We need a six-axis palletizing robot arm, sold as a complete machine with its own stand and carton gripper. Our customers are mail-order warehouses where people still lift cartons onto pallets by hand and wear out their backs. The cartons weigh up to 20 kg and are 400 mm front to back, 350 to 500 mm wide and 80 to 140 mm high. Many have loose lids and soft sides, and none should fall more than 40 mm when set down. They stop flush with the near edge of a table of carrying strips at 150 mm pitch, with 50 mm gaps between the strips. They go onto 144 mm pallets on the floor, the top layer standing at 1.2 m, up to 1.5 m from the robot's centre.

Integrators will compare us on the usual ratings. Payload is 50 kg at the flange, gripper included, with 2,061 mm reach to the wrist centre. Speeds are 180°/s for the slew, 178°/s for the next two joints, then 250, 250 and 360°/s at the wrist. It must slew 180° each way. The first three joints must stop at the end of their travel even if the controller fails, and a carton must stay held after an emergency stop. The tool face is ISO 9409-1-80-6-M8. Sealing is IP54, because the halls are dusty. Keep the whole machine under 750 kg so a small forklift can place it. Our existing cabinet supplies the servo amplifiers, 200 V three-phase and 24 V. The hall has 6 bar air, and we set a steel plate into the floor and drill it to suit.

We'd build 500 a year, priced mid-market: cost matters, but not above uptime. We have a general machine shop with sheet metal, welding, gear cutting, grinding, printing and painting. Foundries, forges, moulders, extruders and the usual drive and pneumatics suppliers are within reach.

The designer's answer:

**Fifty kilos, of which the carton gets twenty**

I start at the carton, because the gripper eats into the payload. Suction would pull on loose lids. Squeezing the sides at a friction of 0.3 and a 1.5 g lift needs 20 × 9.81 × 1.5 / (2 × 0.3) = 490 N on soft board. So I go underneath, with four tines at 150 mm pitch that enter the gaps of the table. A fixed comb behind the carton strips it off as the tines draw back.

The tines are 20 x 3 mm tube in S355. A narrow carton rests on two of them. At 1.5 g each carries 147 N at 277 mm from its upright leg, plus 140 N from a clamp at 112 mm. That is 56 N m on a section modulus of 597 mm³, or 95 MPa. The fork slides 450 mm on two 25 mm rods. Carton and clamps put about 83 N m on two long ball bushings rated at 150 N m each. A 25 mm rodless cylinder gives 210 N; dragging the tines from under 20 kg at a friction of 0.5 takes 98 N, once the clamps have lifted.

Two 20 mm cylinders press on the carton's top at 140 N each, with a guide rod beside each one for side load. With friction of only 0.2 the grip is (196 + 2 × 280) × 0.2 = 151 N. That allows a swing of 0.7 g, which needs 137 N.

The carton sensor hangs near the middle, where narrow cartons pass under it too, and looks down from 174 mm above the tines. Looking level from that height, it would miss every one of these cartons. It is set to 130 mm, so it sees their tops, 34 to 94 mm below it, but not the table.

The frame is thin welded S235 tube, because everything on the flange except the carton must stay within 30 kg. I estimate that it just does.

**Keeping weight off the shoulder**

Links of 870 and 1,025 mm, with the forearm line 210 mm above the elbow axis and the shoulder 145 mm forward, give 145 + 870 + √(1025² + 210²) = 2,061 mm. With the flange down, the tine tops hang 827 mm below the wrist centre. A 520 mm pedestal puts the shoulder at 1,060 mm, so the bottom layer is served with the wrist close to shoulder height, where the arm reaches furthest.

The lower arm stands on one side only. A forked arm would need a second bearing in line at each joint, and the reducers' own main bearings already take the tilt. A linkage could keep the elbow motor down at the shoulder, but it narrows the elbow's travel and adds joints that wear.

The three wrist motors sit just above the elbow's axis. They weigh 5.8 kg each, and moving just two of them to the wrist would add about 115 N m at both shoulder and elbow. The price is two concentric shafts through the forearm and mitre gears in the wrist. In the last joint's train, three equal spur gears carry the drive across the wrist, so every mitre pair is a stock 90° item.

| Joint | Needed | Rated / peak, N m |
|---|---|---|
| S, slew | no weight; turns some 600 kg m² at full stretch, its motor's rotor included | 1,960 / 4,900 |
| L, shoulder | 50 × 9.81 × 1.92 = 940, plus about 2,400 estimated for the arm itself | 3,400 / 8,500 |
| U, elbow | 50 × 9.81 × 1.05 = 515, plus about 500 for the arm | 1,600 / 4,000 |
| R, forearm | up to 30 × 9.81 × 0.4 = 118, from the gripper's tail | 250 / 660 |
| B, wrist bend | the same 118, with the flange down | 245 / 610 |
| T, flange | no weight with the flange down | 180 / 460 |

S reaches full speed in about 0.4 s at its peak. L has no margin when the arm is level and fully stretched. A balancer would relieve it, but adds mass and a wearing part, and pallet work is mostly done with the arm bent. This stays open until the arm's weight is summed from its parts: if that is higher, L needs the balancer.

At the wrist, an aluminium cheek passes B's torque into the wrist body. Two 10 mm dowels 66 mm apart can carry the peak alone: 610 / 0.066 = 9.2 kN each, about 80 MPa on their seats, where A356 bears 165 once aged to T6, which the model doesn't specify yet.

**Stopping a joint that turns right round**

A fixed stop on S would cost travel: a 40 mm pin at 212 mm radius takes up 11° by itself. So the pin hangs from the turret and tips a rocker in the base, which then leans on one flank of its notch or the other. That leaves the full 180° each way, with stops 1.5° beyond. At S's peak the pin sees 23 kN on a lever of at most 79 mm, or 290 MPa, which S355 bears (345 MPa at 40 mm).

L and U run into mild-steel cups on the lower arm. At peak torque their walls see 170 and 200 MPa, below the 225 MPa at which S235 bar of that thickness yields. In a full-speed overrun, pin and cups are meant to deform and then be replaced.

**How the pieces are made**

Five hundred a year pays for sand patterns but hardly for dies. The base is cast iron. Turret and lower arm are ductile iron, since they carry the stops and their weight sits low or close in. Elbow housing, forearm and both wrist castings are A356, because mass out there costs shoulder torque. The castings have about 1.5° of draft and roughly 2 to 6 mm of stock on machined faces. The lower arm is too long for our mill, so it is roughed on the gantry machine and its two reducer seats are ground in one holding.

The pedestal is 6 mm sheet, laser-cut and folded, welded between 20 mm plates. With the arm straight ahead, L's peak puts 8,500 / 0.23 / 3 = 12 kN on each of the three M20 anchors in the far row; with the arm slewed toward a corner, the anchor opposite takes about 16 kN, or 15 kN after the machine's own weight is taken off. An upright arm also pushes sideways at shoulder height as it speeds up; that load has yet to be added. A door in the front reaches the anchors.

The spur gears are 42CrMo4, tempered before cutting and hobbed last, so no quench distorts them and no tooth grinding is needed. The long shafts are pressed together from two lengths, as our lathe takes 650 mm. Motors with brakes and encoders, cycloidal reducers, mitre gears, bearings, seals and pneumatics are bought.

**Cables, assembly and service**

Five cables and an air hose rise through a 58 mm tube in the hollow S reducer. They are gripped at both ends and lie in a loop on the base's floor, which takes up the slew. Outside, one sleeved harness has a slack loop at the shoulder and another at the elbow. Valves ride on the forearm, close to the gripper.

We build upward: pedestal, base, S reducer, turret, shoulder drive, lower arm, elbow, forearm with its shafts, motor plate and motors, wrist, gripper. Each motor comes off by four screws, but its brake goes with it, so the arm must be propped first. The encoder batteries sit under a lid, and one cell can be changed while the other holds the counts.

**Check against the brief**

- **Cartons:** met. The tines offer 445 mm in front of the comb, and the pads close on heights from 52 to 212 mm. The carton sensor limits them to 174 mm.
- **Set-down:** met at 31 mm plus a few millimetres of hover, because the comb ends 11 mm below the tines.
- **Payload:** not shown, even with the flange down. At full stretch L runs at 98 % of its rating, on estimated weights for gripper and arm. Both must be summed before release, and the gripper lightened if it is over 30 kg. With the flange turned level and a carton held, B would need about 9.81 × (30 × 0.52 + 20 × 0.77) = 304 N m, over its rated 245, so cartons are carried flat.
- **Reach:** met, 2,061 mm.
- **Stacking:** met. At the 1.2 m layer the wrist still reaches 1,780 mm from the centre.
- **Speeds:** not shown under load, even for short moves. L's motor is the fastest at 4,180 of 4,500 rpm, where its back-EMF takes 182 of the 200 V; the torque left must be read from its curve. With a carton at full stretch, the 0.7 g limit holds the slew to about 105°/s. There the turn alone uses up the limit, so to be able to stop as well the controller keeps the slew there to 88°/s, which takes 0.5 g and leaves √(0.7² − 0.5²) = 0.5 g for slowing.
- **Slew of 180° each way:** met.
- **End stops:** they hold the motors' peak torque by calculation. If the stretched arm's weight adds to that peak, the cups of L and U see about 240 and 250 MPa and begin to yield, so their bore must go from 21 to 20 mm, for about 210 MPa in both. A full-speed overrun isn't covered: S at full stretch brings 600 × 3.14² / 2 = 2,960 J, and its pin is sized for 2,200 J. Pin and cups must be reworked for it, then both cases are to be tested.
- **Carton held after a stop:** missed. Brakes hold the arm and check valves lock fork and clamps. Leakage, and whether the brakes' jolt shifts a carton, are to be tested. At full stretch I expect that it does: S has the same motor as L, whose brake must hold 3,340 / 141 = 24 N m, and that stops the slew at 24 × 128 / 600 × 2.06 = 10.5 m/s², while the grip gives way at 151 / 20 = 7.6 m/s². Drawn in, the arm has less inertia, so at 1.5 m, where the farthest cartons go, it is still at least 24 × 128 / 600 × 1.5 = 7.7 m/s². So before release your cabinet's stop circuit, which the model still assumes to drop all the brakes at once, must be changed to slow the arm through the amplifiers first, within the 0.7 g, and drop the brakes at standstill, or after a set time if the amplifiers fail, and be tried with full cartons. The arm then runs on further, and that path has to be worked out.
- **Tool face:** met, six M8 on an 80 mm circle.
- **IP54:** designed for, to be tested.
- **Mass:** met at an estimated 655 kg.
- **Supplies:** met for air, which is regulated down to 5 bar. The cabinet is open: L's amplifier must give 39 A, and 98 A at peak, which we ask you to confirm.
- **Price:** not costed.
- **Uptime:** not shown; the life of reducers, spur teeth and tine welds has to be worked out for your customers' shifts.

Weak spots remain. The tines stand 45 mm past a 400 mm carton, so rows keep that gap. The fork also needs over half a metre clear behind the carton, so layers are built from the far side. The gripper's tail reaches 825 mm behind the flange axis. Low down and nearer than about 1.2 m it can hit the pedestal, and at full stretch high up it meets the elbow, so there the fork must work crosswise. The clamps may mark soft lids; if trials show it, the pads must be wider. The pedestal's upright seams stay open, so its twist under S's peak needs measuring, and the unhardened spur teeth need a life test.

design.py (build123d, millimetres) builds the pieces and their assembly, and ends with product, the parts list, where each made piece names the folder of its shop programs. Part 1 of 6:

FILE: design.py
"""Six-axis handling arm, 50 kg at 2,061 mm, on its pedestal, with a fork gripper for cartons."""

import functools
import math
from bisect import bisect
from collections import namedtuple
from itertools import accumulate

from build123d import *


# ---------------------------------------------------------------- axes
PEDESTAL_H = 520
SHOULDER_X, SHOULDER_Z = 145, 540
LOWER_ARM, ELBOW_OFFSET, FOREARM, HAND = 870, 210, 1025, 175
LEAN, DIP = 20, 28
S_RANGE, L_RANGE, U_RANGE, R_RANGE, B_RANGE, T_RANGE = (-180, 180), (-90, 135), (-206, 80), (-360, 360), (-125, 125), (-360, 360)

# ---------------------------------------------------------------- shop sizes
STOCK = 3  # left on a casting wherever it is machined
DRAFT, LEAST_DRAFT = 1.5, 1.1
LEAD = 0.5  # lead-in chamfer
PRINT = 30  # a core's print
POINT, JIG_POINT = math.tan(math.radians(20)), math.tan(math.radians(31))  # the points of drills of 140 and 118 degrees, per mm of radius
PITCH = {3: 0.5, 4: 0.7, 5: 0.8, 6: 1, 8: 1.25, 10: 1.5, 12: 1.75, 16: 2, 20: 2.5}
CLEAR = {3: 3.4, 4: 4.5, 5: 5.5, 6: 6.6, 8: 9, 10: 11, 12: 13.5, 16: 17.5, 20: 22}
HEAD = {3: 5.5, 4: 7, 5: 8.5, 6: 10, 8: 13, 10: 16, 12: 18, 16: 24, 20: 30}
KEYS = {14: (5, 5, 3), 19: (6, 6, 3.5), 24: (8, 7, 4), 28: (8, 7, 4), 30: (8, 7, 4), 35: (10, 8, 5)}  # DIN 6885: width, height, depth in the shaft
BEARINGS = {"6802": (15, 24, 5), "6001": (12, 28, 8), "6202": (15, 35, 11), "6006": (30, 55, 13), "6810": (50, 65, 7), "6910": (50, 72, 12), "6816": (80, 100, 10)}
PRESSED = {"6910": -0.03, "6816": -0.03}  # how tight the outer rings without a circlip are; one with play goes in with retaining compound
WRIST_TIGHT = 0.04  # the seat of the wrist's 6810 is bored so much under size (P7, for aluminium), and that bearing has C3 clearance
CIRCLIPS = {"shaft 28": (26.6, 1.5, 1.6), "shaft 30": (28.6, 1.5, 1.6), "bore 28": (29.4, 1.2, 1.3), "bore 35": (37, 1.5, 1.6), "bore 55": (58, 2, 2.15)}  # DIN 471 and 472: groove, ring, groove's width
BACKLASH = 0.12  # the spur gears are cut last, in tempered steel, so no quench eats into it; their flanks see 750 MPa at most, at the peak of T
GLANDS = {2: (3, 1.5), 3: (4, 2.1)}  # for a rubber cord of 2 and a sponge cord of 3: the groove's width and depth
RING_GROOVE = 2.65  # wide, for an O-ring of 2 on a spigot
RIVET_HOLE, SHIM = 7, 0.5  # for an M5 rivet nut; the ring behind a mitre gear that sets its backlash
DOWELS = {6: 16, 8: 20, 10: 24, 12: 28, 16: 32}  # the length of a dowel that clocks a joint; half of it is pressed in
# Beside a pilot that pin is a diamond pin, relieved toward the pilot, so that their distance may be 0.2 off: its head's play, its chamfers, and its lands and its width as shares of the diameter
DIAMOND_PLAY, DIAMOND_LEAD, DIAMOND_LAND, DIAMOND_WIDTH = 0.08, 0.6, 0.2, 0.7
GAUGE_D, GAUGE_DEPTH = 4, 6  # a pair of holes across each axis; pins in them lie against one straight-edge at the axis's zero
CUP_TIGHT, PIN_TIGHT, PILOT_PLAY = 0.06, 0.02, 0.05  # on the diameter: a needle bearing's cup, a pressed pin, a reducer's pilots (H7 on h7)
BOND = 0.02  # a keyed hub has this play on its shaft, filled with retaining compound
EYEBOLTS = {12: 23, 16: 32}  # the depth of thread for DIN 580 eyebolts, which lift 340 and 700 kg each


def ring(count, circle, start=0, at=(0, 0)):
    """Points evenly spaced on a bolt circle."""
    return polar(circle, [start + 360 * k / count for k in range(count)], at)


def polar(circle, angles, at=(0, 0)):
    return tuple((at[0] + circle / 2 * math.cos(math.radians(a)), at[1] + circle / 2 * math.sin(math.radians(a))) for a in angles)


def corners(a, b, at=(0, 0)):
    """The four points at plus and minus a and b."""
    return tuple((at[0] + i * a, at[1] + j * b) for i, j in ((1, 1), (-1, 1), (-1, -1), (1, -1)))


def facing(points):
    """A pattern as the piece sees it that lies face to face with it."""
    return tuple((x, -y) for x, y in points)


Motor = namedtuple("Motor", "name flange plate body stator brake encoder spigot shaft reach circle screw end_screw cord socket grams")
BIG_MOTOR = Motor("AC servo motor 200 V 4.4 kW 28 N m, wound for 4500 rpm, 0.72 N m/A, with 24 V brake and absolute encoder", 180, 18, 156, 180, 65, 55, 114.3, 35, 55, 200, 12, 10, 3, 40, (13500, 5200, 3400, 700))
ELBOW_MOTOR = Motor("AC servo motor 200 V 2.5 kW 16 N m, wound for 4500 rpm, 0.72 N m/A, with 24 V brake and absolute encoder", 130, 12, 122, 150, 50, 45, 110, 24, 50, 145, 8, 8, 2, 40, (7200, 2600, 2000, 600))
WRIST_MOTOR = Motor("AC servo motor 200 V 1.3 kW 4.1 N m, wound for 4500 rpm, 0.72 N m/A, with 24 V brake and absolute encoder", 100, 10, 96, 95, 40, 35, 80, 19, 42, 115, 6, 6, 2, 23, (3300, 1100, 1000, 400))
SPIGOT_H = 4
ENCODER_SOCKET, ENCODER_TURN, PLUG_THREAD = 17, 45, 8  # the encoder's socket is turned out of the power plug's way
PLUGS = {40: (1.5, 46, 66), 23: (1, 28, 60), 17: (1, 21, 40)}  # for a socket's thread: its pitch, and the plug's diameter and length

# ---------------------------------------------------------------- cycloidal reducers; z runs from the carrier's face to the back
Reducer = namedtuple("Reducer", "name ratio carrier nose nose_z flange flange_z seat_z pilot length bore case_holes case_screw carrier_holes carrier_screw case_pin carrier_pin pin_at grams")
S_REDUCER = Reducer("hollow cycloidal reducer 35:1, 1960 N m, with main bearings and seals", 35, 290, 320, 10, 370, 44, 66, 310, 102, 66, ring(16, 346, 11.25), 10, polar(260, [side + a for side in (90, 270) for a in (-25, -15, -5, 5, 15, 25)]), 12, 10, 12, polar(266, [45]), (11500, 41500, 2600))
L_REDUCER = Reducer("cycloidal reducer 141:1, 3720 N m, with main bearings and seals", 141, 210, 250, 12, 296, 28, 50, 252, 112, 52, ring(16, 274, 11.25), 12, ring(12, 170, 15), 16, 10, 12, polar(170, [0]), (13800, 28500, 1400))
U_REDUCER = Reducer("cycloidal reducer 131:1, 1600 N m, with main bearings and seals", 131, 150, 190, 8, 236, 24, 42, 186, 80, 40, ring(12, 214, 15), 10, ring(12, 118, 15), 12, 8, 8, polar(118, [0]), (8700, 12800, 600))
R_REDUCER = Reducer("hollow cycloidal reducer 37:1, 490 N m, with main bearings for 1760 N m of tilt, and seals", 37, 166, 186, 8, 222, 22, 38, 170, 64, 35, ring(12, 206, 15), 8, ring(8, 134, 22.5), 10, 8, 8, polar(134, [0]), (3900, 9200, 1100))
WRIST_REDUCER = Reducer("cycloidal reducer 41:1, 245 N m, with main bearings and seals", 41, 92, 106, 5, 134, 10, 20, 96, 39, 20, ring(8, 120, 22.5), 6, polar(66, [pair + a for pair in (30, 90, 210, 270) for a in (-13, 13)]), 8, 6, 8, polar(66, [150]), (850, 1700, 0))

# ---------------------------------------------------------------- pedestal
COLUMN_X, COLUMN_Y, COLUMN_T, CHANNEL_LEG, SEAM = 310, 350, 6, 90, 3
TOP_PLATE, PLATE_T = 540, 20
HAND_HOLE = (276, 316, 20)  # a straight socket reaches the floor screws through it
ANCHOR_X, ANCHOR_Y = 115, 135  # eight M20 of class 10.9 go into a steel plate that is let into the floor; each takes 15 kN at the peak of L
ANCHORS = corners(ANCHOR_X, ANCHOR_Y) + ((ANCHOR_X, 0), (-ANCHOR_X, 0), (0, ANCHOR_Y), (0, -ANCHOR_Y))
DOOR, DOOR_Z, DOOR_COVER, DOOR_SCREWS = (200, 200, 30), 170, (250, 240, 10), corners(112, 107)  # in the front, to check and tighten them with the arm in place
COLUMN_H = PEDESTAL_H - 2 * PLATE_T
SEAM_NOTCH, SEAM_NOTCH_Z = 10, 395  # a half-round notch in both edges of each web

# ---------------------------------------------------------------- base and connector box; z from the foot's underside
FOOT_W, FOOT_T, FOOT_CORNER, FOOT_SEAT = 455, 29, 80, 27
FOOT_BOLTS = corners(192.5, 160) + corners(115, 192.5)
FOOT_DOWELS = [(0, 208), (0, -208)]  # a round dowel and a diamond pin
FOOT_EYES = corners(160, 190)  # M16, for the four eyebolts by which the folded arm hangs under a spreader
BARREL_R, BASE_WALL = 185, 17
S_FACE = 260  # the carrier's face
BASE_H = S_FACE - S_REDUCER.seat_z
DUCT_X, DUCT_W, DUCT_H = -224, 256, 184
FLOOR_R, FLOOR_REAR, FLOOR_W, FLOOR_Z, FLOOR_T = 190, -219, 254, 6, 2  # a smooth plate shuts the base from below, and the cable loop of S slides on it
FLOOR_SCREWS = polar(364, (0, 60, 120, 240, 300)) + ((-208, 120), (-208, -120))
S_PORT_ANGLE, S_PORT_Z, PORT_PIPE = 112.5, 166, (13, 45)  # grease goes in at the bottom of reducer S, by a pipe through the base's wall
BOX_X, BOX_W, BOX_Z0, BOX_Z1, BOX_WALL, BOX_FRONT = -373, 290, 8, 222, 9, 12
BOX_MID = (BOX_Z0 + BOX_Z1) / 2
BOX_ROOF = 2  # the roof is so much thicker than the floor, for the lid's blind threads
WINDOW, WINDOW_Z = (150, 90), 95  # in the base's wall
ENTRY, ENTRY_FRAME, ENTRY_T, ENTRY_SCREWS = (112, 46, 8), (147, 68, 6), 17, corners(65, 26)  # a cable entry frame of size 24 seals the box from the base and grips the risers
BOX_SCREWS = corners(95, 55, (0, WINDOW_Z))
EARTH = (-91, WINDOW_Z)  # the earth screw, inside the box
PANEL_T, PANEL_SCREWS = 4, corners(128, 90, (0, BOX_MID))
POWER_PLUG, ARM_PLUG, ENCODER_PLUG, USER_PLUG, AIR_INLET = (-20, 100), (42, 100), (-85, 80), (102, 80), (-90, 168)
HEAVY_PLUGS = ((POWER_PLUG, 130), (ARM_PLUG, 130), (ENCODER_PLUG, 83))  # heavy-duty connectors of the sizes 24B and 10B, and the pitch of their screws
Riser = namedtuple("Riser", "d finish start hole lane")  # its place on the panel, in the entry frame and in the cable tube
RISERS = [Riser(20, "black rubber", (POWER_PLUG[0], POWER_PLUG[1] - 22), (-22, 0), *polar(34, [270])), Riser(20, "black rubber", (POWER_PLUG[0], POWER_PLUG[1] + 22), (2, 0), *polar(34, [30])),
          Riser(20, "black rubber", ARM_PLUG, (26, 0), *polar(34, [150])), Riser(16, "#2c6b3f plastic", ENCODER_PLUG, (-44, -10), *polar(39, [330])),
          Riser(12, "#1560b8 plastic", AIR_INLET, (-44, 12), *polar(39, [210])), Riser(11, "grey plastic", USER_PLUG, (47, 0), *polar(39, [90]))]
TYPE_PLATE, TYPE_PLATE_AT = (96, 34, 2), (-300, 42)
HATCH_X, HATCH, LID, LID_T = -298, (84, 172), (122, 206), 2
LID_SCREWS = corners(53, 95) + ((53, 0), (-53, 0))
BOARD, BOARD_T, BOARD_Y, BOARD_HOLES, SPACER_H = (70, 80), 1.6, 38, corners(30, 35), 15
CELL_PLUGS, ENCODER_HEADER = [(-22, -10), (-22, 10)], (22, 0)  # on the board
HOLDER_Y, HOLDER_SCREWS = -45, [(0, -22), (0, 22)]

# ---------------------------------------------------------------- turret
DECK_Z, RIM_Z, DECK_TOP, RIM_R, DECK_R = 254, 288, 345, 207, 170
S_ROOM, S_ROOF = 232, 320
S_MODULE, S_PINION_TEETH, S_WHEEL_TEETH, S_WHEEL_Z, S_WHEEL_W = 2, 30, 110, 290, 20
S_MOTOR_X = -S_MODULE * (S_PINION_TEETH + S_WHEEL_TEETH) / 2
S_WHEEL_BORE, S_WHEEL_SCREWS = 86, ring(6, 104)
TUBE_D, TUBE_BORE, TUBE_TOP, TUBE_SCREWS = 65, 58, 367, ring(4, 84, 45)
TUBE_CONE = (61, 5)  # the end's diameter and the length of the cone that opens the lip seal, after DIN 3760
MOUTH_D, MOUTH_H, TUBE_CAP, SPLAY = 56, 14, (76, 10, 12), 1.2  # a bell mouth under the tube; on it a seal that grips the risers: across, room under its top, and its top
DRUM_R, DRUM_NEAR, DRUM_FAR = 168, -90, 45
HEEL_X, HEEL_CORNER, HEEL_R = 48, 20, 12  # the neck under the drum: its rear face, the radius of its corners, and the fillet on which it stands on the deck
NECK_RELIEFS = [((90, 392), (190, 56)), ((235, 385), (180, 70))]  # middle and size of the milled room for the lower arm's hub, above that fillet, and for its stop pad
L_FACE = -100
L_PLUGS = [(SHOULDER_X, SHOULDER_Z + 110), (SHOULDER_X, SHOULDER_Z - 110)]
S_PLUG, S_DRAIN, DECK_REAR = (-40, 92), (0, 302), -268  # the grease rises through reducer S and leaves the gear room at these
DECK_EYE, DRUM_EYE = (-249, 0), (SHOULDER_X, -12)  # M12, to hoist the turret level
DOG_ANGLES, DOG, DOG_FLAT, DOG_SCREWS = (243, 301), (36, 66, 20), 205, (10, 25)
STOP_PLAY = 1.5  # the hard stops of S, L and U lie so many degrees past both ends of their ranges
POST_D, POST_FLAT, STOP_H, POST_HEAD, POST_SPIGOT, POST_SEAT = 44, 17, 30, 14, 30, 14  # the posts of L: the spigot takes the shear, an M16 screw the bending
# The pads of L and U are cups of mild steel. They bear the motors' peak (46 and 29 kN) without a set, and fold up in an overrun at full speed, after which they are renewed:
# L takes its 1.8 kJ at 85 kN in 21 mm, U its 0.44 kJ at 40 kN in 11 mm
Pad = namedtuple("Pad", "d bore height")
L_PAD, U_PAD, PAD_FLOOR = Pad(28, 21, 40), Pad(25, 21, 26), 4
Lug = namedtuple("Lug", "r inner outer middle half top pad_y")  # cast on the lower arm, with a pad on each end
L_LUG, U_LUG = Lug(186, 160, 208, 87, 5.5, -94, -107.5), Lug(138, 121, 153, -97, 16, -85, -98)
POST_REACH = L_PAD.height + POST_FLAT  # a post stands on the axis of the pad that meets it
STOP_GAP = STOP_PLAY + L_LUG.half + math.degrees(math.atan(POST_REACH / L_LUG.r))
L_POSTS = polar(2 * math.hypot(L_LUG.r, POST_REACH), (L_LUG.middle - L_RANGE[0] + STOP_GAP, L_LUG.middle - L_RANGE[1] - STOP_GAP), (SHOULDER_X, SHOULDER_Z))
POST_LUG, POST_LUG_AT = (90, 72), (-15, 476)  # under the rear post, clear of motor S
# S turns a full circle, so its pin tips a rocker over, which then lies on a flank of its notch in the base
S_STOP_R, ROCKER_Z, ROCKER_L, ROCKER_T, ROCKER_FOOT, ROCKER_HEAD, ROCKER_PIN = 212, 179, 62, 20, 14, 11, 16
# The pin is of tough steel and hangs free in a slot of the turret. It bears the motor's peak (23 kN) without a set; an overrun at full speed (2.2 kJ)
# bends it by 28 degrees at 70 kN at most, in 10 degrees of S, after which it is renewed
STOP_PIN_D, STOP_PIN_Z, STOP_PIN_ROOT, STOP_PIN_TOP, STOP_SLOT = 40, 226, 305, 385, (44, 104, 21)
STOP_SCREW_X, STOP_SCREW_Z, STOP_SCREW_L, STOP_DIMPLE = 254, 366, 25, 4  # a set screw reaches into the pin and keeps it in
PIN_EDGE = (STOP_PIN_D / 2 + S_STOP_R * math.sin(math.radians(STOP_PLAY)), STOP_PIN_Z - ROCKER_Z)  # where the pin presses the rocker on the flank, from its pivot
ROCKER_TAPER = math.asin((ROCKER_FOOT - ROCKER_HEAD) / ROCKER_L)
ROCKER_TILT = math.degrees(math.atan2(*PIN_EDGE) + math.asin(ROCKER_FOOT / math.hypot(*PIN_EDGE)) - ROCKER_TAPER)
NOTCH_W, NOTCH_TOP, NOTCH_FRONT = 160, 220, -191
FIXTURE_HOLES = polar(378, (50, 80, 108, 320))  # in the rim, for the studs that hold it on the mill
BRACKET_T, DECK_SADDLE, BRACKET_SCREWS = 6, 80, [(-145, -110), (-95, -110)]

# ---------------------------------------------------------------- lower arm; z along it from the shoulder
ARM_MID, ARM_WALL, ARM_NEAR, ARM_FAR = -155, 12, -220, -123
SHANK = [(40, -150, 150, -180, ARM_FAR), (110, -136, 138, -188, ARM_FAR), (150, -121, 124, -205, ARM_FAR), (195, -107, 113, ARM_NEAR, ARM_FAR), (270, -96, 107, ARM_NEAR, ARM_FAR),
         (430, -86, 108, ARM_NEAR, ARM_FAR), (590, -80, 110, ARM_NEAR, ARM_FAR), (715, -82, 112, ARM_NEAR, ARM_FAR), (765, -86, 110, -196, ARM_FAR), (805, -90, 100, -174, ARM_FAR), (865, -88, 88, -168, ARM_FAR)]
HUB_R, HUB_FAR, HUB_NEAR, HUB_FLOOR, HUB_ROOM, HUB_COVER = 168, -93, -187, -126, 250, 288
HEAD_R, HEAD_FAR, HEAD_NEAR, HEAD_FLOOR, HEAD_ROOM, HEAD_COVER = 104, -114, -172, -142, 150, 184
COVER_T, HUB_COVER_SCREWS, HEAD_COVER_SCREWS = 3, ring(6, 272), ring(4, 168, 45)
CORE_HOLES, CORE_HOLE_D, CORE_CAP = [(12, 360), (12, 560)], 70, (75, 7)  # shut by end caps
ARM_EYES, EYE_LUG = [(-129, 212, 42), (-99, 695, 34)], 50  # x, z and length of the lifting lugs' faces, and how far the lugs reach in
U_FACE = -120
HUB_BUNGS, HEAD_BUNGS, BUNG_D = [(62, -52)], [(14, 35), (-52, 40)], 12  # blanking plugs in the round covers
RELIEF, ARM_PLUGS = 8, [(0, 0), (0, LOWER_ARM)]  # behind the round covers
HEAD_BOSS = (96, 122, 128, 150)  # radii and angles of the boss on the head's rim
GUIDE_Y, GUIDE, GUIDE_LIP, SHEET_T = -217, (170, 195), 32, 3
GUIDES = [((8, 208), 1), ((20, 560), -1)]  # centre, and which way up
SADDLE_SPAN, HARNESS_D = 88, 54
GUIDE_SADDLE, GUIDE_TAIL = 0, 75  # rows of screws, from the guide's middle
GUIDE_SCREWS = [[(x + side * SADDLE_SPAN / 2, z + row) for side in (-1, 1)] for ((x, z), _), rows in zip(GUIDES, ((GUIDE_SADDLE, GUIDE_TAIL), (-GUIDE_TAIL, GUIDE_SADDLE))) for row in rows]

# ---------------------------------------------------------------- elbow; x along the forearm, the elbow's axis ELBOW_OFFSET below
ELBOW_MID, ELBOW_R, ELBOW_FAR = -30, 122, -12
ELBOW_SEAT = U_FACE + U_REDUCER.seat_z
CASE_X, CASE_Y, CASE_LOW, CASE_TOP = 125, 112, -112, 130
# A web ties the drum to the gear case, under the motor plate: its top at the plate's face, its rise at 45 degrees, and the radius at its foot
WEB_TOP, WEB_RISE, WEB_R = -82, 22, 30
NECK_SIDE, NECK_STEP, NECK_STEP_R = -13, CASE_X + 8, 8  # behind the step the neck is narrower, to leave room for motor U and the motor plate
R_FACE = 318
CASE_FRONT = R_FACE - R_REDUCER.seat_z
WALL_X = 196  # the wall that carries the input of reducer R
MOTOR_X = 95
MODULE, WHEEL_W = 1.5, 12
Pair = namedtuple("Pair", "pinion wheel x angle")
R_PAIR, B_PAIR, T_PAIR = Pair(30, 60, 166, 180), Pair(30, 60, 146, -50), Pair(38, 52, 127, 50)
MOTOR_CIRCLE = MODULE * (R_PAIR.pinion + R_PAIR.wheel)
WRIST_MOTORS = polar(MOTOR_CIRCLE, [pair.angle for pair in (R_PAIR, B_PAIR, T_PAIR)])
PLATE_SCREWS = [(-98, -64), (-98, 70), (-50, 114), (43, 114), (100, 52), (100, -52), (67, -101), (20, -101)]
PLATE_DOWELS = [(-60, -68), (0, 114)]  # a round dowel and a diamond pin
PLATE_NOTCH, PLATE_NEAR = (-6, -80), -118
PLATE_PLUG, CASE_PLUG, R_PLUG = (-30, 66), (160, -20), (230, -55)  # a pair for the spur gears, and the inlet of reducer R
ELBOW_EYE = (160, -45)  # M12, to hoist the elbow
U_PLUGS = [(0, -ELBOW_OFFSET + 78), (0, -ELBOW_OFFSET - 78)]
WALL_HOLES = polar(112, (30, 150, 310))  # grease passes the wall through them; on the mill they take the studs that hold the casting
DRUM_HOLES = polar(214, (150, 210, 270, 330), (0, -ELBOW_OFFSET))  # under the flange of reducer U, for the studs that hold it on the mill
U_BLOCK = (126, 166, U_LUG.middle + U_LUG.half + U_RANGE[1] + STOP_PLAY, U_LUG.middle - U_LUG.half + U_RANGE[0] - STOP_PLAY + 360)  # radii and angles of the cast block that ends U both ways
SIDE_SCREWS = [(160, -50), (206, 10), (206, -55)]
SHIELD_Y, CLIP_AT, CLIP_ANGLE, CLIP_ARM = -175, (290, -29), 72, 36  # a clip holds the harness behind the shield
CLIP_SCREW = polar(2 * CLIP_ARM, [CLIP_ANGLE - 90], CLIP_AT)
R_WHEEL_BORE, R_WHEEL_SCREWS = 48, ring(4, 63, 45)
TAIL_X, TAIL_FLOAT, TAIL_CAP = 113, 1, 12  # the inner shaft's rear bearing, which floats as the forearm warms, and the hole through which its screw is reached

# ---------------------------------------------------------------- forearm and shafts
ROOT_X, ROOT_R, ROOT_T, TUBE_R, FOREARM_WALL = 313, 95, 30, 59, 9  # the root's rim is milled: the heads of reducer R's screws pass it by 1.5
CONE_R, CONE_END, RIB_END, RIB_T = 82, 540, 610, 18
WRIST_X = -125  # the joint between forearm and wrist, from the wrist's centre
FRONT_X = FOREARM + WRIST_X
WRIST_SCREWS = polar(100, (73, 90, 107, 253, 270, 287))
WRIST_PIN = polar(100, [0])
R_DUCT, R_DUCT_D, R_OUTLET_X = (0, 66), 6, 328  # the grease passes the carrier of R here, and leaves by a plug in the root's rim
ROOT_HOLES = ring(4, 178, 45)  # in the flange, for the studs that hold it on the mill
SLEEVE_D, SLEEVE_FLANGE, SLEEVE_FLANGE_T = 68, 80, 5
SHAFT_D, SHAFT_BORE, INNER_D, B_SEAT, T_SEAT = 32, 17, 15, 28, 14
NOSE_BORE, NOSE_D, NOSE_SOCKET = 19, 18, 15.5  # the front lengths: the tube's bore, the inner shaft, and its end round the press joint, which passes the bush freely
REAR_RACE, TRACK_D, TRACK_L, TRACK_CONE = 30, 31.9, 24, 3.5  # the needles' raceway, and the hardened and ground tracks of the lip seals, each behind a cone of 15 degrees
TUBE_JOINT, INNER_JOINT = (24, 750, 30), (9, 730, 25)  # diameter, place and length of the press joints: the lathe takes 650 mm
STEADY, STEADY_TIGHT = (22, 18), 0.04  # outside and length of the bush that keeps the inner shaft from whirling
STEADY_JOURNAL = NOSE_D - 0.08  # ground; the bush closes by 0.035 as it is pressed in, which leaves 0.045 of play
SLEEVE_RINGS = (FRONT_X - 12, FRONT_X + 10)
TUBE_SEAT, TUBE_SPIGOT = B_SEAT - 0.02, TUBE_JOINT[0] + 0.06  # a slip fit and a press fit
INNER_SPIGOT, FRONT_SEAT = INNER_JOINT[0] + 0.03, BEARINGS["6802"][1] + 0.03  # a press fit that holds three times the peak of T, and a glued seat
Mitre = namedtuple("Mitre", "name module teeth face bore hub back end set_screw grams")
BIG_MITRE = Mitre("mitre gear m2 z30, hardened and lapped, bore 30 with keyway", 2, 30, 11, 30, 42, 35, 54, 5, 240)
# At the peak of T its train carries 14 N m: 980 MPa on the small mitres' flanks, 155 at their roots, and 91 on the keys if the bond took nothing
SMALL_MITRE = Mitre("mitre gear m2 z20, hardened and lapped, bore 14 with keyway", 2, 20, 10, T_SEAT, 28, 23, 33.5, 4, 105)
T_FIT, T_KEY, MITRE_TOE = T_SEAT - BOND, 16, 14.5  # every seat and key of that train, and where its shafts end from a mitre's apex
VALVE_BOX, VALVE_X, VALVE_Z, VALVE_T = (240, 180, 96), 712, 57, 2
VALVE_SCREWS = [(-85, 0), (85, 0)]
HOOD_SCREWS, HOOD_END, HOOD_SLOT, HOOD_SLOT_Z = corners(95, 78), VALVE_BOX[0] / 2 + 2 * VALVE_T, (40, 84), 40
AIR_UNIT, VALVE_PLATE_T, MANIFOLD_SCREWS = (-168, -96), 5, [(0, -45), (0, 45)]  # from the box's middle

# ---------------------------------------------------------------- wrist; the origin is its centre
NECK_H, NECK_FAR, WRIST_DRUM_R, DRUM_IN, DRUM_OUT, WRIST_FLANGE_X = 40, 44, 82, -38, -92, -108
B_FACE, T_FACE = -97, 161
GEAR_ROOM = 66
WRIST_STUDS = [(x, z) for x, z in WRIST_REDUCER.case_holes if abs(z) > NECK_H]  # these threads are drilled through, for the studs that hold it on the mill
BOSS_END, CROSS_BEARINGS, CROSS_GEAR_Y = 67, (34, 52), 69
TRAIN_TEETH, IDLER_PIN, IDLER_PIN_L, IDLER_BORE = 29, 8, 36, 12
IDLER_X = MODULE * TRAIN_TEETH
CROSS_X = 2 * IDLER_X
MITRE_ROOM, MITRE_BOSS = 47, 57  # cored round the last mitre pair, and the outside there
CHEEK_IN, CHEEK_OUT, CHEEK_R, CHEEK_EDGE, CHEEK_END = -94, -119, 80, 8, (94, 52)
SIDE_IN, SIDE_OUT, SIDE_R, SIDE_END_R = 47, 89, 66, 44
# Four M10 at 38 kN on hard washers hold 630 N m by friction; the two dowels alone bear the peak of B at 80 MPa
CHEEK_PAD = (87, 137, 45)  # on the wrist body: from and to in x, and half its width
CHEEK_SCREWS, CHEEK_DOWELS = [(x, side * z) for x, z in ((99, 33), (125, 15)) for side in (-1, 1)], [(118, -33), (118, 33)]
CHEEK_POSITION = 0.02  # both dowels are round, since they bear the load; their holes are reamed in one set-up to this position
CHEEK_WASHER, CHEEK_SINK = (10.5, 20, 2), 12
CLAMP_RING, RING_SINK = (46, 86, 5), 13  # a steel ring spreads the load of the eight screws on reducer B over the aluminium
SIDE_COVER_SCREWS = polar(112, (90, 150, 210, 270)) + polar(70, (-70, 70), (CROSS_X, 0))
BODY_PLUG, SIDE_PLUG, T_PLUG, B_DRAIN = (78, 0), (CROSS_X, 78), (106, 0), (-42, 0)  # grease goes into the gear rooms, and out through the middle of each reducer's carrier
KEY_PLUG = (CROSS_X, SMALL_MITRE.back + SMALL_MITRE.set_screw + 1)  # a key reaches the set screw of the mitre gear under it
SIDE_PLUG_Z, T_PLUG_Z, T_PLUG_FACE = 43, 42, 14  # the plug of reducer T sits in a spot face on the cone
TRACK_RING, THRUST_WASHER = (45, 50, 22), (21, 1)  # hardened: under the wrist's lip seal and bearing, and on both sides of the idler
CAP_D, CAP_SCREWS = 116, ring(8, 102, 22.5)
FLANGE_D, FLANGE_PILOT, FLANGE_HOLES, FLANGE_DOWEL = 100, 50, ring(6, 80), polar(80, [30])  # ISO 9409-1-80-6-M8
OUTPUT_SCREWS, OUTPUT_PIN = facing(WRIST_REDUCER.carrier_holes), facing(WRIST_REDUCER.pin_at)  # in cheek and flange, between the flange's own holes
T_GAUGE = 210  # the gauge holes of T lie opposite the flange's dowel hole

# ---------------------------------------------------------------- gripper; the origin is the flange's face, the tines point along x
MOUNT, MOUNT_X, MOUNT_T = (176, 164), -10, 10
WRAP_D, WRAP_X, WRAP_SPAN = 25, -78, 56  # the saddle that holds the hoses
BEAM, BEAM_X, BEAM_Y, BEAM_TOP = (30, 60, 1.5), (-800, 10), 215, -282
BEAM_LOW = BEAM_TOP - BEAM[1]
STRUT_D, STRUT_WALL = 20, 2
STRUTS = [(-74, 66, -505), (-30, 66, -125), (62, 16, -48), (56, 66, -10)]  # x and y at the plate, x at the beam; the third pair makes a triangle against side loads
CROSS_TUBE, CARRIAGE_TUBE, CROSS_L = (40, 60, 1.5), (40, 60, 2), 480
END_TUBES = (BEAM_X[0] + CROSS_TUBE[0] / 2, BEAM_X[1] - CROSS_TUBE[0] / 2)
BRIDGE, BRIDGES = (30, 30, 1.5), (-785, -150)
BRIDGE_TOP, CYLINDER_SCREWS = BEAM_LOW + BRIDGE[1], [(0, -17), (0, 17)]
END_Z = BEAM_LOW - CROSS_TUBE[1] / 2
ROD_D, ROD_BORE, ROD_Y, ROD_Z = 25, 14, 200, -376
ROD_X = BEAM_X[0] + CROSS_TUBE[0]
CARRIAGE_X, FORK_STROKE = -672, 450
CARRIAGE_LOW, CARRIAGE_TOP = ROD_Z - CROSS_TUBE[1] / 2, ROD_Z + CROSS_TUBE[1] / 2
BUSH_D, BUSH_L, BUSH_FLANGE, BUSH_SCREWS = 45, 165, (58, 13), ring(4, 60, 45)  # triple-length linear ball bushing with pilot and flange, size 25
DRIVER, DRIVER_SCREWS = (100, 50, 5), [(-36, 0), (36, 0)]
FLOAT_T, TONGUE, FLOAT_PLAY = 13, (40, 14), 3  # the slider's tongue drives the floating bracket, and is free across and in height
TINES, TINE_D, TINE_WALL, TINE_BEND, TINE_Z, TINE_TIP = (-225, -75, 75, 225), 20, 3, 40, -662, BRIDGES[1]  # drawn back, the tips lie behind the comb's face
TINE_X = CARRIAGE_X + (CROSS_TUBE[0] - TINE_D) / 2
HANGER, HANGER_T = (40, 212, 115, 12), 5  # width, height, where the taper starts, width at the tip
HANGER_RELIEF, HANGER_NOSE = 3, 15  # the weld ends where the taper starts; below it only the nose backs the tine, and takes the bending off the weld's end
COMB_BAR, COMB_L, COMB_Z = (20, 20, 1.5), 520, -465
COMB_RODS, COMB_D, COMB_WALL, COMB_LOW, COMB_SHORT = (-250, -105, 105, 250), 15, 2, -680, -640
COMB_POST, POST_Y = (20, 30, 1.5), 105
CLAMP_X, CLAMP_Y, CLAMP_T, CLAMP_RANGE, PAD_Z = -100, 125, 5, (0, 160), -420
STEM_D, STEM_Y, YOKE_T = 12, 40, 5  # a guide rod beside each clamp cylinder takes the carton's side load
STEM_BUSH, STEM_FLANGE, STEM_SCREWS = (22, 57), (42, 6), ring(4, 32, 45, (0, -STEM_Y))
SENSOR_Y, SENSOR_T, SENSOR_SCREWS, SENSOR_AT = -38, 4, [(0, -3), (0, -18)], (-50, -462)  # it looks down on the carton's top
CARTON_KG = 20  # with the gripper, within the 50 kg of payload; it is held by friction, so the controller swings it at 0.7 g at most, and at full stretch slews it at 88 degrees/s at most


# ================================================================ features
FEATURES = {}  # for each piece, what was turned, drilled, milled or folded: the programs are written from this
BUILDING = []


def piece(make):
    """Builds a piece once, and keeps the list of its features under the built part's id."""
    @functools.cache
    @functools.wraps(make)
    def built(*sizes):
        BUILDING.append([])
        part = make(*sizes)
        FEATURES[id(part)] = BUILDING.pop()
        return part
    return built


def noted(kind, **sizes):
    if BUILDING:
        BUILDING[-1].append(dict(kind=kind, **sizes))


def on(way, level, points=((0, 0),)):
    """Places on a face that looks along way ("-Y") at that level. A point is the other two of x, y and z, in that order."""
    k = "XYZ".index(way[1])
    out = [int(way[0] + "1") * (i == k) for i in range(3)]
    return [Plane((*p[:k], level, *p[k:]), (0, 1, 0) if k == 0 else (1, 0, 0), out).location for p in points]


def spun(points):
    """The solid of revolution about z of an outline of (radius, z)."""
    points = [p for p, q in zip(points, points[1:] + points[:1]) if math.dist(p, q) > 1e-6]
    return Solid.revolve(Face(Wire.make_polygon([(r, 0, z) for r, z in points])), 360, Axis.Z)


def disc(d, z0, z1, bore=0):
    return spun([(bore / 2, z0), (d / 2, z0), (d / 2, z1), (bore / 2, z1)])


def block(x0, x1, y0, y1, z0, z1):
    return Solid.make_box(x1 - x0, y1 - y0, z1 - z0, Plane((x0, y0, z0)))


def outline(points, radius=0):
    """A face from its corners; a third number, or radius, rounds a corner."""
    face = Face(Wire.make_polygon([p[:2] for p in points]))
    for p in points:
        if r := p[2] if len(p) > 2 else radius:
            face = face.fillet_2d(r, [min(face.vertices(), key=lambda v: math.dist((v.X, v.Y), p[:2]))])
    return face if face.normal_at().Z > 0 else -face


def rounded(width, height, radius, at=(0, 0)):
    return outline(corners(width / 2, height / 2, at), radius)


def belt(a, ra, b, rb):
    """The face inside a belt round two circles on the x axis, at a and b."""
    turn = math.acos((ra - rb) / (b - a))
    c, s = math.cos(turn), math.sin(turn)
    p, q, u, v = (a + ra * c, ra * s), (a + ra * c, -ra * s), (b + rb * c, -rb * s), (b + rb * c, rb * s)
    return Face(Wire([Edge.make_three_point_arc(p, (a - ra, 0), q), Edge.make_line(q, u), Edge.make_three_point_arc(u, (b + rb, 0), v), Edge.make_line(v, p)]))


def sector(inner, outer, start, end, inset, back=0):
    """A lug's outline between two radii and two angles; its end faces stand back by so much more."""
    arcs = [polar(2 * r, (start + (turn := math.degrees(math.asin((inset + back) / r))), (start + end) / 2, end - turn)) for r in (inner + inset, outer - inset)]
    face = Face(Wire([Edge.make_three_point_arc(*arcs[1]), Edge.make_line(arcs[1][2], arcs[0][2]), Edge.make_three_point_arc(*arcs[0][::-1]), Edge.make_line(arcs[0][0], arcs[1][0])]))
    return face.fillet_2d(2, face.vertices())


def prism(face, z0, z1):
    return Solid.extrude(face.moved(Pos(0, 0, z0)), (0, 0, z1 - z0))


def cut(kind, spots, tool, **sizes):
    noted(kind, spots=spots, tool=tool, **sizes)
    add([tool.moved(spot) for spot in spots], mode=Mode.SUBTRACT)


def drill(spots, d, depth, rise=0, jig=False):
    cut("drill", spots, spun([(0, rise), (d / 2, rise), (d / 2, -depth), (0, -depth - d / 2 * (JIG_POINT if jig else POINT))]), d=d, depth=depth, rise=rise, jig=jig)


def tap(spots, d, depth, pitch=None, rise=0, spare=3, jig=False):
    """A thread of that depth, in a hole that is drilled spare pitches deeper."""
    pitch = pitch or PITCH[d]
    core, deep = round(d - pitch, 1), depth + spare * pitch
    tool = spun([(0, rise), (d / 2, rise), (d / 2, -depth), (core / 2, -depth), (core / 2, -deep), (0, -deep - core / 2 * POINT)])
    cut("tap", spots, tool, d=d, depth=depth, pitch=pitch, core=core, deep=deep, rise=rise, jig=jig)


def ream(spots, d, depth, jig=False):
    """A reamed hole for a pin, drilled a quarter under and a little deeper, on the mill or in a jig."""
    core, deep = round(d) - 0.25, depth + (0.5 if jig else 1)
    tool = spun([(0, 0), (d / 2, 0), (d / 2, -depth), (core / 2, -depth), (core / 2, -deep), (0, -deep - core / 2 * (JIG_POINT if jig else POINT))])
    cut("ream", spots, tool, d=d, depth=depth, core=core, deep=deep, rise=0, jig=jig)


def pin_seat(spots, d, jig=False):
    """A dowel is pressed into it."""
    ream(spots, d - PIN_TIGHT, DOWELS[d] / 2, jig)


def pin_hole(spots, d):
    """It slips over a dowel."""
    ream(spots, d, DOWELS[d] / 2 + 1)


def case_pin_at(reducer, at=(0, 0)):
    """The dowel of a reducer's case, between two of its screws."""
    return polar(2 * math.hypot(*reducer.case_holes[0]), [0], at)


def gauge_hole(spots):
    """It starts 1 outside the face, which may be cast or curved."""
    ream([spot * Pos(0, 0, 1) for spot in spots], GAUGE_D, GAUGE_DEPTH + 1, jig=True)


def sink(spots, d, depth, rise=0):
    """A spot face or counterbore."""
    cut("sink", spots, disc(d, -depth, rise), d=d, depth=depth, rise=rise)


def bore(spots, d, depth, rise=0):
    cut("bore", spots, disc(d, -depth, rise), d=d, depth=depth, rise=rise, fit=False)


def seat(spots, d, depth):
    """A finished bore with a lead-in: H7 from the boring head up to 100."""
    cut("bore", spots, spun([(0, 0), (d / 2 + LEAD, 0), (d / 2, -LEAD), (d / 2, -depth), (0, -depth)]), d=d, depth=depth, rise=0, fit=True)


def lead_in(spots, d):
    """The chamfer at the far end of a seat that was bored through."""
    cut("lead", spots, spun([(0, 0), (d / 2 + LEAD, 0), (d / 2 - LEAD, -2 * LEAD), (0, -2 * LEAD)]), d=d, depth=SPIGOT_H)


def journal(spots, d, clear, depth):
    """A round boss with a lead-in, freed out to the diameter clear."""
    cut("journal", spots, spun([(d / 2 - LEAD, 0), (clear / 2, 0), (clear / 2, -depth), (d / 2, -depth), (d / 2, -LEAD)]), d=d, clear=clear, depth=depth, rise=0)


def clip_groove(spots, size):
    """The groove of a DIN 472 circlip; it starts at the spot and runs outward."""
    groove, _, width = CIRCLIPS[f"bore {size}"]
    cut("groove", spots, disc(groove, 0, width), d=groove, mouth=size, width=width)


def pocket(spots, face, depth, rise=0):
    cut("pocket", spots, prism(face, -depth, rise), face=face, depth=depth, rise=rise)


def rebate(spots, face, depth):
    """A ledge round a cored opening, out to a face's outline."""
    cut("rebate", spots, prism(face, -depth, 0), face=face, depth=depth)


def eyebolt_thread(spots, d):
    """For a DIN 580 eyebolt, which is taken out after the lift."""
    tap(spots, d, EYEBOLTS[d], rise=1, spare=2, jig=True)


def gland(spots, face, cord):
    """The groove for a sealing cord, along a face's outline."""
    width, depth = GLANDS[cord]
    outer, inner = (face.outer_wire().offset_2d(side * width / 2) for side in (1, -1))
    cut("gland", spots, prism(Face(outer, [inner]), -depth, 0), wire=inner, width=width, depth=depth)


def post_seat(way, level, points):
    """The counterbore and thread for a stop post."""
    floor = [spot * Pos(0, 0, -POST_SEAT) for spot in on(way, level, points)]
    sink(floor, POST_SPIGOT, 0, POST_SEAT)
    tap(floor, 16, 28, rise=POST_SEAT, spare=2)


def skim(spots, width, height, rise=12):
    """An open face, milled flat."""
    cut("skim", spots, block(-width / 2, width / 2, -height / 2, height / 2, 0, rise), width=width, height=height, rise=rise)


def stepped(start, steps, out):
    """The line of (radius, z) along steps of (diameter, end), with a chamfer on each edge that stands out; a third number makes a cone to that diameter."""
    line = []
    for k, (d, end, *cone) in enumerate(steps):
        z, r = steps[k - 1][1] if k else start, d / 2
        if cone:
            line += [(r, z), (cone[0] / 2, end)]
            continue
        free = [not 0 <= n < len(steps) or out * (d - steps[n][0]) > 6 * LEAD for n in (k - 1, k + 1)]
        line += [(r - out * LEAD, z), (r, z + LEAD)] if free[0] else [(r, z)]
        line += [(r, end - LEAD), (r - out * LEAD, end)] if free[1] else [(r, end)]
    return line


def turned(start, outside, inside=(), grooves=(), line=None):
    """A round piece along z from start: steps of (diameter, end) outside and inside, and grooves of (diameter, from, to)."""
    outer, inner = line or stepped(start, outside, 1), stepped(start, inside, -1)
    noted("turn", outer=outer, inner=inner, grooves=grooves)
    add(spun(outer + (inner[::-1] or [(0, outer[-1][1]), (0, start)])))
    for d, z0, z1 in grooves:
        land = next(size for size, end, *_ in outside if end >= z1)
        within = inside and d < (land + next(size for size, end in inside if end >= z1)) / 2
        add(disc(d, z0, z1) if within else disc(land + 1, z0, z1, d), mode=Mode.SUBTRACT)


def flank(module, count, radius):
    """Half the angle that a 20 degree involute tooth takes at that radius."""
    pitch = module * count / 2
    involute = lambda a: math.tan(a) - a
    return (math.pi * module - BACKLASH) / 4 / pitch + involute(math.radians(20)) - involute(math.acos(min(1, pitch * math.cos(math.radians(20)) / radius)))


def toothed(count, points, z=0):
    """A wire round all teeth, the first on +x; points are (radius, half angle) at a flank's root, middle and tip."""
    spot = lambda k, side, p: Vector(p[0] * math.cos(2 * math.pi * k / count + side * p[1]), p[0] * math.sin(2 * math.pi * k / count + side * p[1]), z)
    edges = []
    for k in range(count):
        up, down = [spot(k, -1, p) for p in points], [spot(k, 1, p) for p in points[::-1]]
        edges += [Edge.make_three_point_arc(*up), Edge.make_line(up[2], down[0]), Edge.make_three_point_arc(*down), Edge.make_line(down[2], spot(k + 1, -1, points[0]))]
    return Wire(edges)


def tip(module, count):
    return module * (count + 2)


def teeth(module, count, z0, z1):
    """Spur teeth, cut into a blank of the tip diameter."""
    noted("teeth", module=module, count=count, z0=z0, z1=z1)
    radii = [module * (count / 2 + k) for k in (-1.25, 0, 1.05)]
    gaps = Face(Wire.make_circle(radii[2] + 1), [toothed(count, [(r, flank(module, count, r)) for r in radii])])
    add(prism(gaps, z0, z1), mode=Mode.SUBTRACT)


def keyway(d, z0, z1):
    """A DIN 6885 keyway through a hub, toward +x."""
    width, height, deep = KEYS[d]
    top = d / 2 - deep + height + 0.3
    noted("keyway", width=width, top=top, z0=z0, z1=z1)
    add(block(0, top, -width / 2, width / 2, z0, z1), mode=Mode.SUBTRACT)


def key_outline(d, length):
    return belt(KEYS[d][0] / 2 - length / 2, KEYS[d][0] / 2, length / 2 - KEYS[d][0] / 2, KEYS[d][0] / 2)


def key_place(d, z):
    """The floor of a key seat on the +x side of a shaft."""
    return Plane((d / 2 - KEYS[d][2], 0, z), (0, 0, 1), (1, 0, 0)).location


def key_seat(d, z, length):
    pocket([key_place(d, z) * Pos(0, 0, KEYS[d][2])], key_outline(d, length), KEYS[d][2])


def allowance(thickness):
    """The flat length of a square bend whose inner radius is the thickness."""
    return math.pi / 2 * 1.38 * thickness


def leg(outside, thickness):
    """From a flange's free end, or the middle of a web, to the bend line."""
    return outside - 2 * thickness + allowance(thickness) / 2


def sheet(flat, thickness, holes=(), right=(), left=()):
    """A blank with holes (faces, or points and a diameter), on z = 0, folded square and upward at each x in right and in left."""
    for hole in holes:
        flat = flat.cut(*([hole] if isinstance(hole, Face) else [Face(Wire.make_circle(hole[1] / 2, Plane((*p, 0)))) for p in hole[0]])).face()
    noted("sheet", flat=flat, thickness=thickness, right=right, left=left)
    half, blank, far = allowance(thickness) / 2, prism(flat, 0, thickness), 5000
    strip = lambda a, b: blank & block(min(a, b), max(a, b), -far, far, -1, thickness + 1)
    add(strip(left[0] + half if left else -far, right[0] - half if right else far))
    for way, lines in ((1, right), (-1, left)):
        place = Location()
        for k, x in enumerate(lines):
            hinge, span = Axis((x - way * half, 0, 2 * thickness), (0, -way, 0)), strip(x - half, x + half).bounding_box()
            root = Face(Wire.make_polygon([(x - way * half, y, z) for y, z in ((span.min.Y, 0), (span.max.Y, 0), (span.max.Y, thickness), (span.min.Y, thickness))]))
            add(Solid.revolve(root, 90, hinge).moved(place))
            place = place * Pos(hinge.position) * Rot(0, -90 * way, 0) * Pos(-hinge.position) * Pos(-2 * way * half, 0, 0)
            add([s.moved(place) for s in strip(x + way * half, lines[k + 1] - way * half if k + 1 < len(lines) else way * far).solids()])


def box_tube(section, length):
    """A sawn length of hollow section along y, centred; section is its size in x and z, and its wall."""
    width, height, wall = section
    noted("saw", width=width, height=height, wall=wall, length=length)
    face = Face(rounded(width, height, 2 * wall).outer_wire(), [rounded(width - 2 * wall, height - 2 * wall, wall).outer_wire()])
    add(prism(face, -length / 2, length / 2).moved(Rot(90, 0, 0)))


def round_tube(d, wall, length, mitre=0):
    """A sawn tube or bar along z from 0; both ends lean by mitre about y."""
    noted("saw", d=d, wall=wall, length=length, mitre=mitre)
    add(disc(d, -2 * d, length + 2 * d, d - 2 * wall if wall else 0))
    add([block(-3 * d, 3 * d, -d, d, *span).moved(Pos(0, 0, z) * Rot(0, -mitre, 0)) for z, span in ((0, (-4 * d, 0)), (length, (0, 4 * d)))], mode=Mode.SUBTRACT)


# ---------------------------------------------------------------- cast bodies
def section(x, y0, y1, z0, z1, n, mid, slope):
    """The outline across X at x: y0 to y1 wide at height mid, z0 to z1 high. n: 2 an ellipse, 6 nearly square. Both halves lean in from mid by slope."""
    y, half, edges = (y0 + y1) / 2, (y1 - y0) / 2, []
    for high in (z1 - mid, z0 - mid):
        lean = min(slope * abs(high), 0.6 * half)
        turns = [k * math.pi / 400 for k in range(401)]
        rise = [abs(math.sin(t)) ** (2 / n) if 0 < k < 400 else 0 for k, t in enumerate(turns)]
        fine = [Vector(x, y + (half - lean * r) * math.copysign(abs(math.cos(t)) ** (2 / n), math.cos(t)), mid + high * r) for t, r in zip(turns, rise)]
        run = [0, *accumulate((b - a).length for a, b in zip(fine, fine[1:]))]
        spots = [(bisect(run, s := run[-1] * k / 12) - 1, s) for k in range(1, 12)]
        points = [fine[0], *(fine[i] + (fine[i + 1] - fine[i]) * ((s - run[i]) / (run[i + 1] - run[i])) for i, s in spots), fine[-1]]
        ways = [Vector(0, -lean, way * high).normalized() * (run[-1] / 12) for way in (1, -1)]
        edges.append(Edge.make_spline(points, ways, parameters=list(range(13)), scale=False))
    return Wire(edges)

def even(rows, count=24):
    """Rows at even steps, on curves that pass through the given ones and never overshoot them."""
    steps = [b[0] - a[0] for a, b in zip(rows, rows[1:])]
    rates = [[(v - u) / h for u, v in zip(a, b)] for a, b, h in zip(rows, rows[1:], steps)]
    slopes = [rates[0], *([2 * p * q / (p + q) if p * q > 0 else 0 for p, q in zip(a, b)] for a, b in zip(rates, rates[1:])), rates[-1]]
    out = []
    for i in range(count):
        s, k = i * sum(steps) / (count - 1), 0
        while k < len(steps) - 1 and s > steps[k]:
            s, k = s - steps[k], k + 1
        t, h = s / steps[k], steps[k]
        out.append([(1 + 2 * t) * (1 - t) ** 2 * a + t * (1 - t) ** 2 * h * p + t * t * (3 - 2 * t) * b + t * t * (t - 1) * h * q for a, b, p, q in zip(rows[k], rows[k + 1], slopes[k], slopes[k + 1])])
    return out


def flowing(rows, n, mid, at):
    """A smooth solid through rows of (x, y0, y1, z0, z1), drafted from mid."""
    return Solid.make_loft([at * section(*row, n, mid, math.tan(math.radians(2 * DRAFT))) for row in even(rows)])


def fall(length, draft=DRAFT):
    """How far a drafted wall falls back over that length."""
    return length * math.tan(math.radians(draft))


def drafted(u0, u1, v0, v1, mid, radius, draft=DRAFT):
    """A rounded rectangle that is parted at u = mid: its sides along u lean in from there."""
    a, b = fall(mid - u0, draft), fall(u1 - mid, draft)
    return outline([(u0, v0 + a, radius), (mid, v0, 0), (u1, v0 + b, radius), (u1, v1 - b, radius), (mid, v1, 0), (u0, v1 - a, radius)])


def between_ends(along, low, high, pull, mid=0):
    """The room between two end faces, which lean in from the parting at mid."""
    return prism(drafted(mid - 300, mid + 300, low, high, mid, 0), -400, 400).moved(Plane((0, 0, 0), pull, Vector(pull).cross(Vector(along))).location)


def blend(part, radius):
    """Rounds the inside corners where the last body meets the others."""
    fillet(part.edges(Select.NEW), radius)


def lofted(*faces):
    return Solid.make_loft([f.outer_wire() for f in faces], ruled=True)


def tapered(shape, spot, *levels):
    """A drafted solid; shape(inset) gives its outline, levels are (height above the spot, inset)."""
    return lofted(*[shape(inset).moved(spot * Pos(0, 0, z)) for z, inset in levels])


def lathed(points, spot):
    """A solid of revolution about a spot's axis, from corners of (radius, height, fillet)."""
    return Solid.revolve(outline(points).moved(Rot(90, 0, 0)), 360, Axis.Z).moved(spot)


# ================================================================ pedestal
def channel(*holes):
    """x runs across the column and y down it."""
    line = leg(COLUMN_Y / 2, COLUMN_T)
    sheet(rounded(2 * (line + leg(CHANNEL_LEG, COLUMN_T)), COLUMN_H, 0), COLUMN_T, holes, right=[line], left=[-line])


@piece
def make_pedestal_channel():
    with BuildPart() as part:
        channel()
    return part.part


@piece
def make_pedestal_front():
    down = PEDESTAL_H / 2 - DOOR_Z
    with BuildPart() as part:
        channel(rounded(*DOOR, (0, down)))
        tap(on("-Z", 0, [(x, down + y) for x, y in DOOR_SCREWS]), 6, COLUMN_T + 2)
    return part.part


@piece
def make_pedestal_cover():
    with BuildPart() as part:
        sheet(rounded(*DOOR_COVER), LID_T, [(DOOR_SCREWS, CLEAR[6])])
    return part.part


@piece
def make_pedestal_web():
    width = COLUMN_X - 2 * CHANNEL_LEG - 2 * SEAM
    with BuildPart() as part:
        sheet(rounded(width, COLUMN_H, 0), COLUMN_T, [([(side * width / 2, SEAM_NOTCH_Z - PEDESTAL_H / 2) for side in (-1, 1)], SEAM_NOTCH)])
    return part.part


@piece
def make_pedestal_foot():
    with BuildPart() as part:
        sheet(rounded(COLUMN_X, COLUMN_Y, 2 * COLUMN_T), PLATE_T, [(ANCHORS, CLEAR[20])])
    return part.part


@piece
def make_pedestal_top():
    with BuildPart() as part:
        sheet(rounded(TOP_PLATE, TOP_PLATE, 6), PLATE_T, [rounded(*HAND_HOLE)])
        tap(on("+Z", PLATE_T, FOOT_BOLTS), 20, PLATE_T + 6)
        ream(on("+Z", PLATE_T, FOOT_DOWELS), 16 - PIN_TIGHT, PLATE_T + 1)
    return part.part


# ================================================================ base
@functools.cache
def base_skin():
    top, floor = BASE_H + STOCK, on("+Z", -STOCK)[0]
    duct = lambda inset: outline([(DUCT_X - 5.9 + 0.7 * inset, side * (DUCT_W / 2 + fall(DUCT_H) - inset), 14) for side in (-1, 1)] + [(-100, side * (DUCT_W / 2 + fall(DUCT_H) - inset), 0) for side in (1, -1)])
    with BuildPart() as tunnel:
        add(tapered(duct, floor, (0, 0), (DUCT_H + STOCK, fall(DUCT_H))))
        fillet(tunnel.edges().group_by(Axis.Z)[-1].filter_by(lambda e: e.center().X < -101), 8)
    with BuildPart() as part:
        add(tapered(lambda inset: rounded(FOOT_W - 2 * inset, FOOT_W - 2 * inset, FOOT_CORNER - inset), floor, (0, 0), (FOOT_T + STOCK, fall(2 * FOOT_T))))
        fillet(part.edges().group_by(Axis.Z)[-1], 6)
        add(lathed([(0, 10), (BARREL_R + 16, 10), (BARREL_R + 16, FOOT_T - 1), (BARREL_R + fall(top), FOOT_T + 4, 8), (BARREL_R, top), (0, top)], Location()))
        add(tunnel.part)
        blend(part, 6)
        add(tapered(lambda inset: rounded(70 - 2 * inset, 44 - inset / 2, 10, (185, 0)), floor, (20, 0), (top - 20, 24)))  # rib under the front
        blend(part, 6)
        add(tapered(lambda inset: outline([(x, side * (NOTCH_W / 2 - inset)) for x, side in ((DUCT_X - 2.6 + inset, -1), (NOTCH_FRONT + 1.2 - inset, -1), (NOTCH_FRONT + 1.2 - inset, 1), (DUCT_X - 2.6 + inset, 1))], 8),
                    Location(), (NOTCH_TOP - 60, 0), (NOTCH_TOP, 1.2)))  # boss for the rocker's notch
    return part.part


@functools.cache
def base_room():
    top, inner, pilot = BASE_H + STOCK, BARREL_R - BASE_WALL, S_REDUCER.pilot / 2 - STOCK
    duct = lambda inset: rounded(150 - 2 * inset, DUCT_W - 2 * BASE_WALL + 10 - 2 * inset, 20, (DUCT_X + BASE_WALL + 70, 0))
    with BuildPart() as part:
        add(tapered(duct, on("+Z", -STOCK)[0], (STOCK - PRINT + 1, 2), (0, 0), (DUCT_H - 2 * BASE_WALL, 5)))
        fillet(part.edges().group_by(Axis.Z)[-1], 4)
        add(lathed([(0, -PRINT), (inner + fall(top) - 2, -PRINT), (inner + fall(top), -STOCK), (inner, top - 58, 20), (pilot, top - 36), (pilot - 2, top + PRINT), (0, top + PRINT)], Location()))
        add(prism(rounded(*WINDOW, 20, (0, WINDOW_Z)), DUCT_X - 16, DUCT_X + 30).moved(Plane.YZ.location))
        add(tapered(lambda inset: rounded(PRINT - inset, WINDOW[0] + 20 - 2 * inset, 4, (DUCT_X - 2.4 - (PRINT - inset) / 2, 0)), on("+Z", -STOCK)[0], (0, 0), (WINDOW_Z + WINDOW[1] / 2 + 8, 4)))  # the window's print
    return part.part


def notch():
    """The rocker's notch, seen from the rear; y points down from the pivot."""
    flank_angle, r, top = math.radians(ROCKER_TILT) - ROCKER_TAPER, ROCKER_FOOT + 0.1, 70
    apex = r / math.sin(flank_angle)
    return outline([(0, apex, r), *[(side * (apex + top) * math.tan(flank_angle), -top, 12) for side in (-1, 1)]])
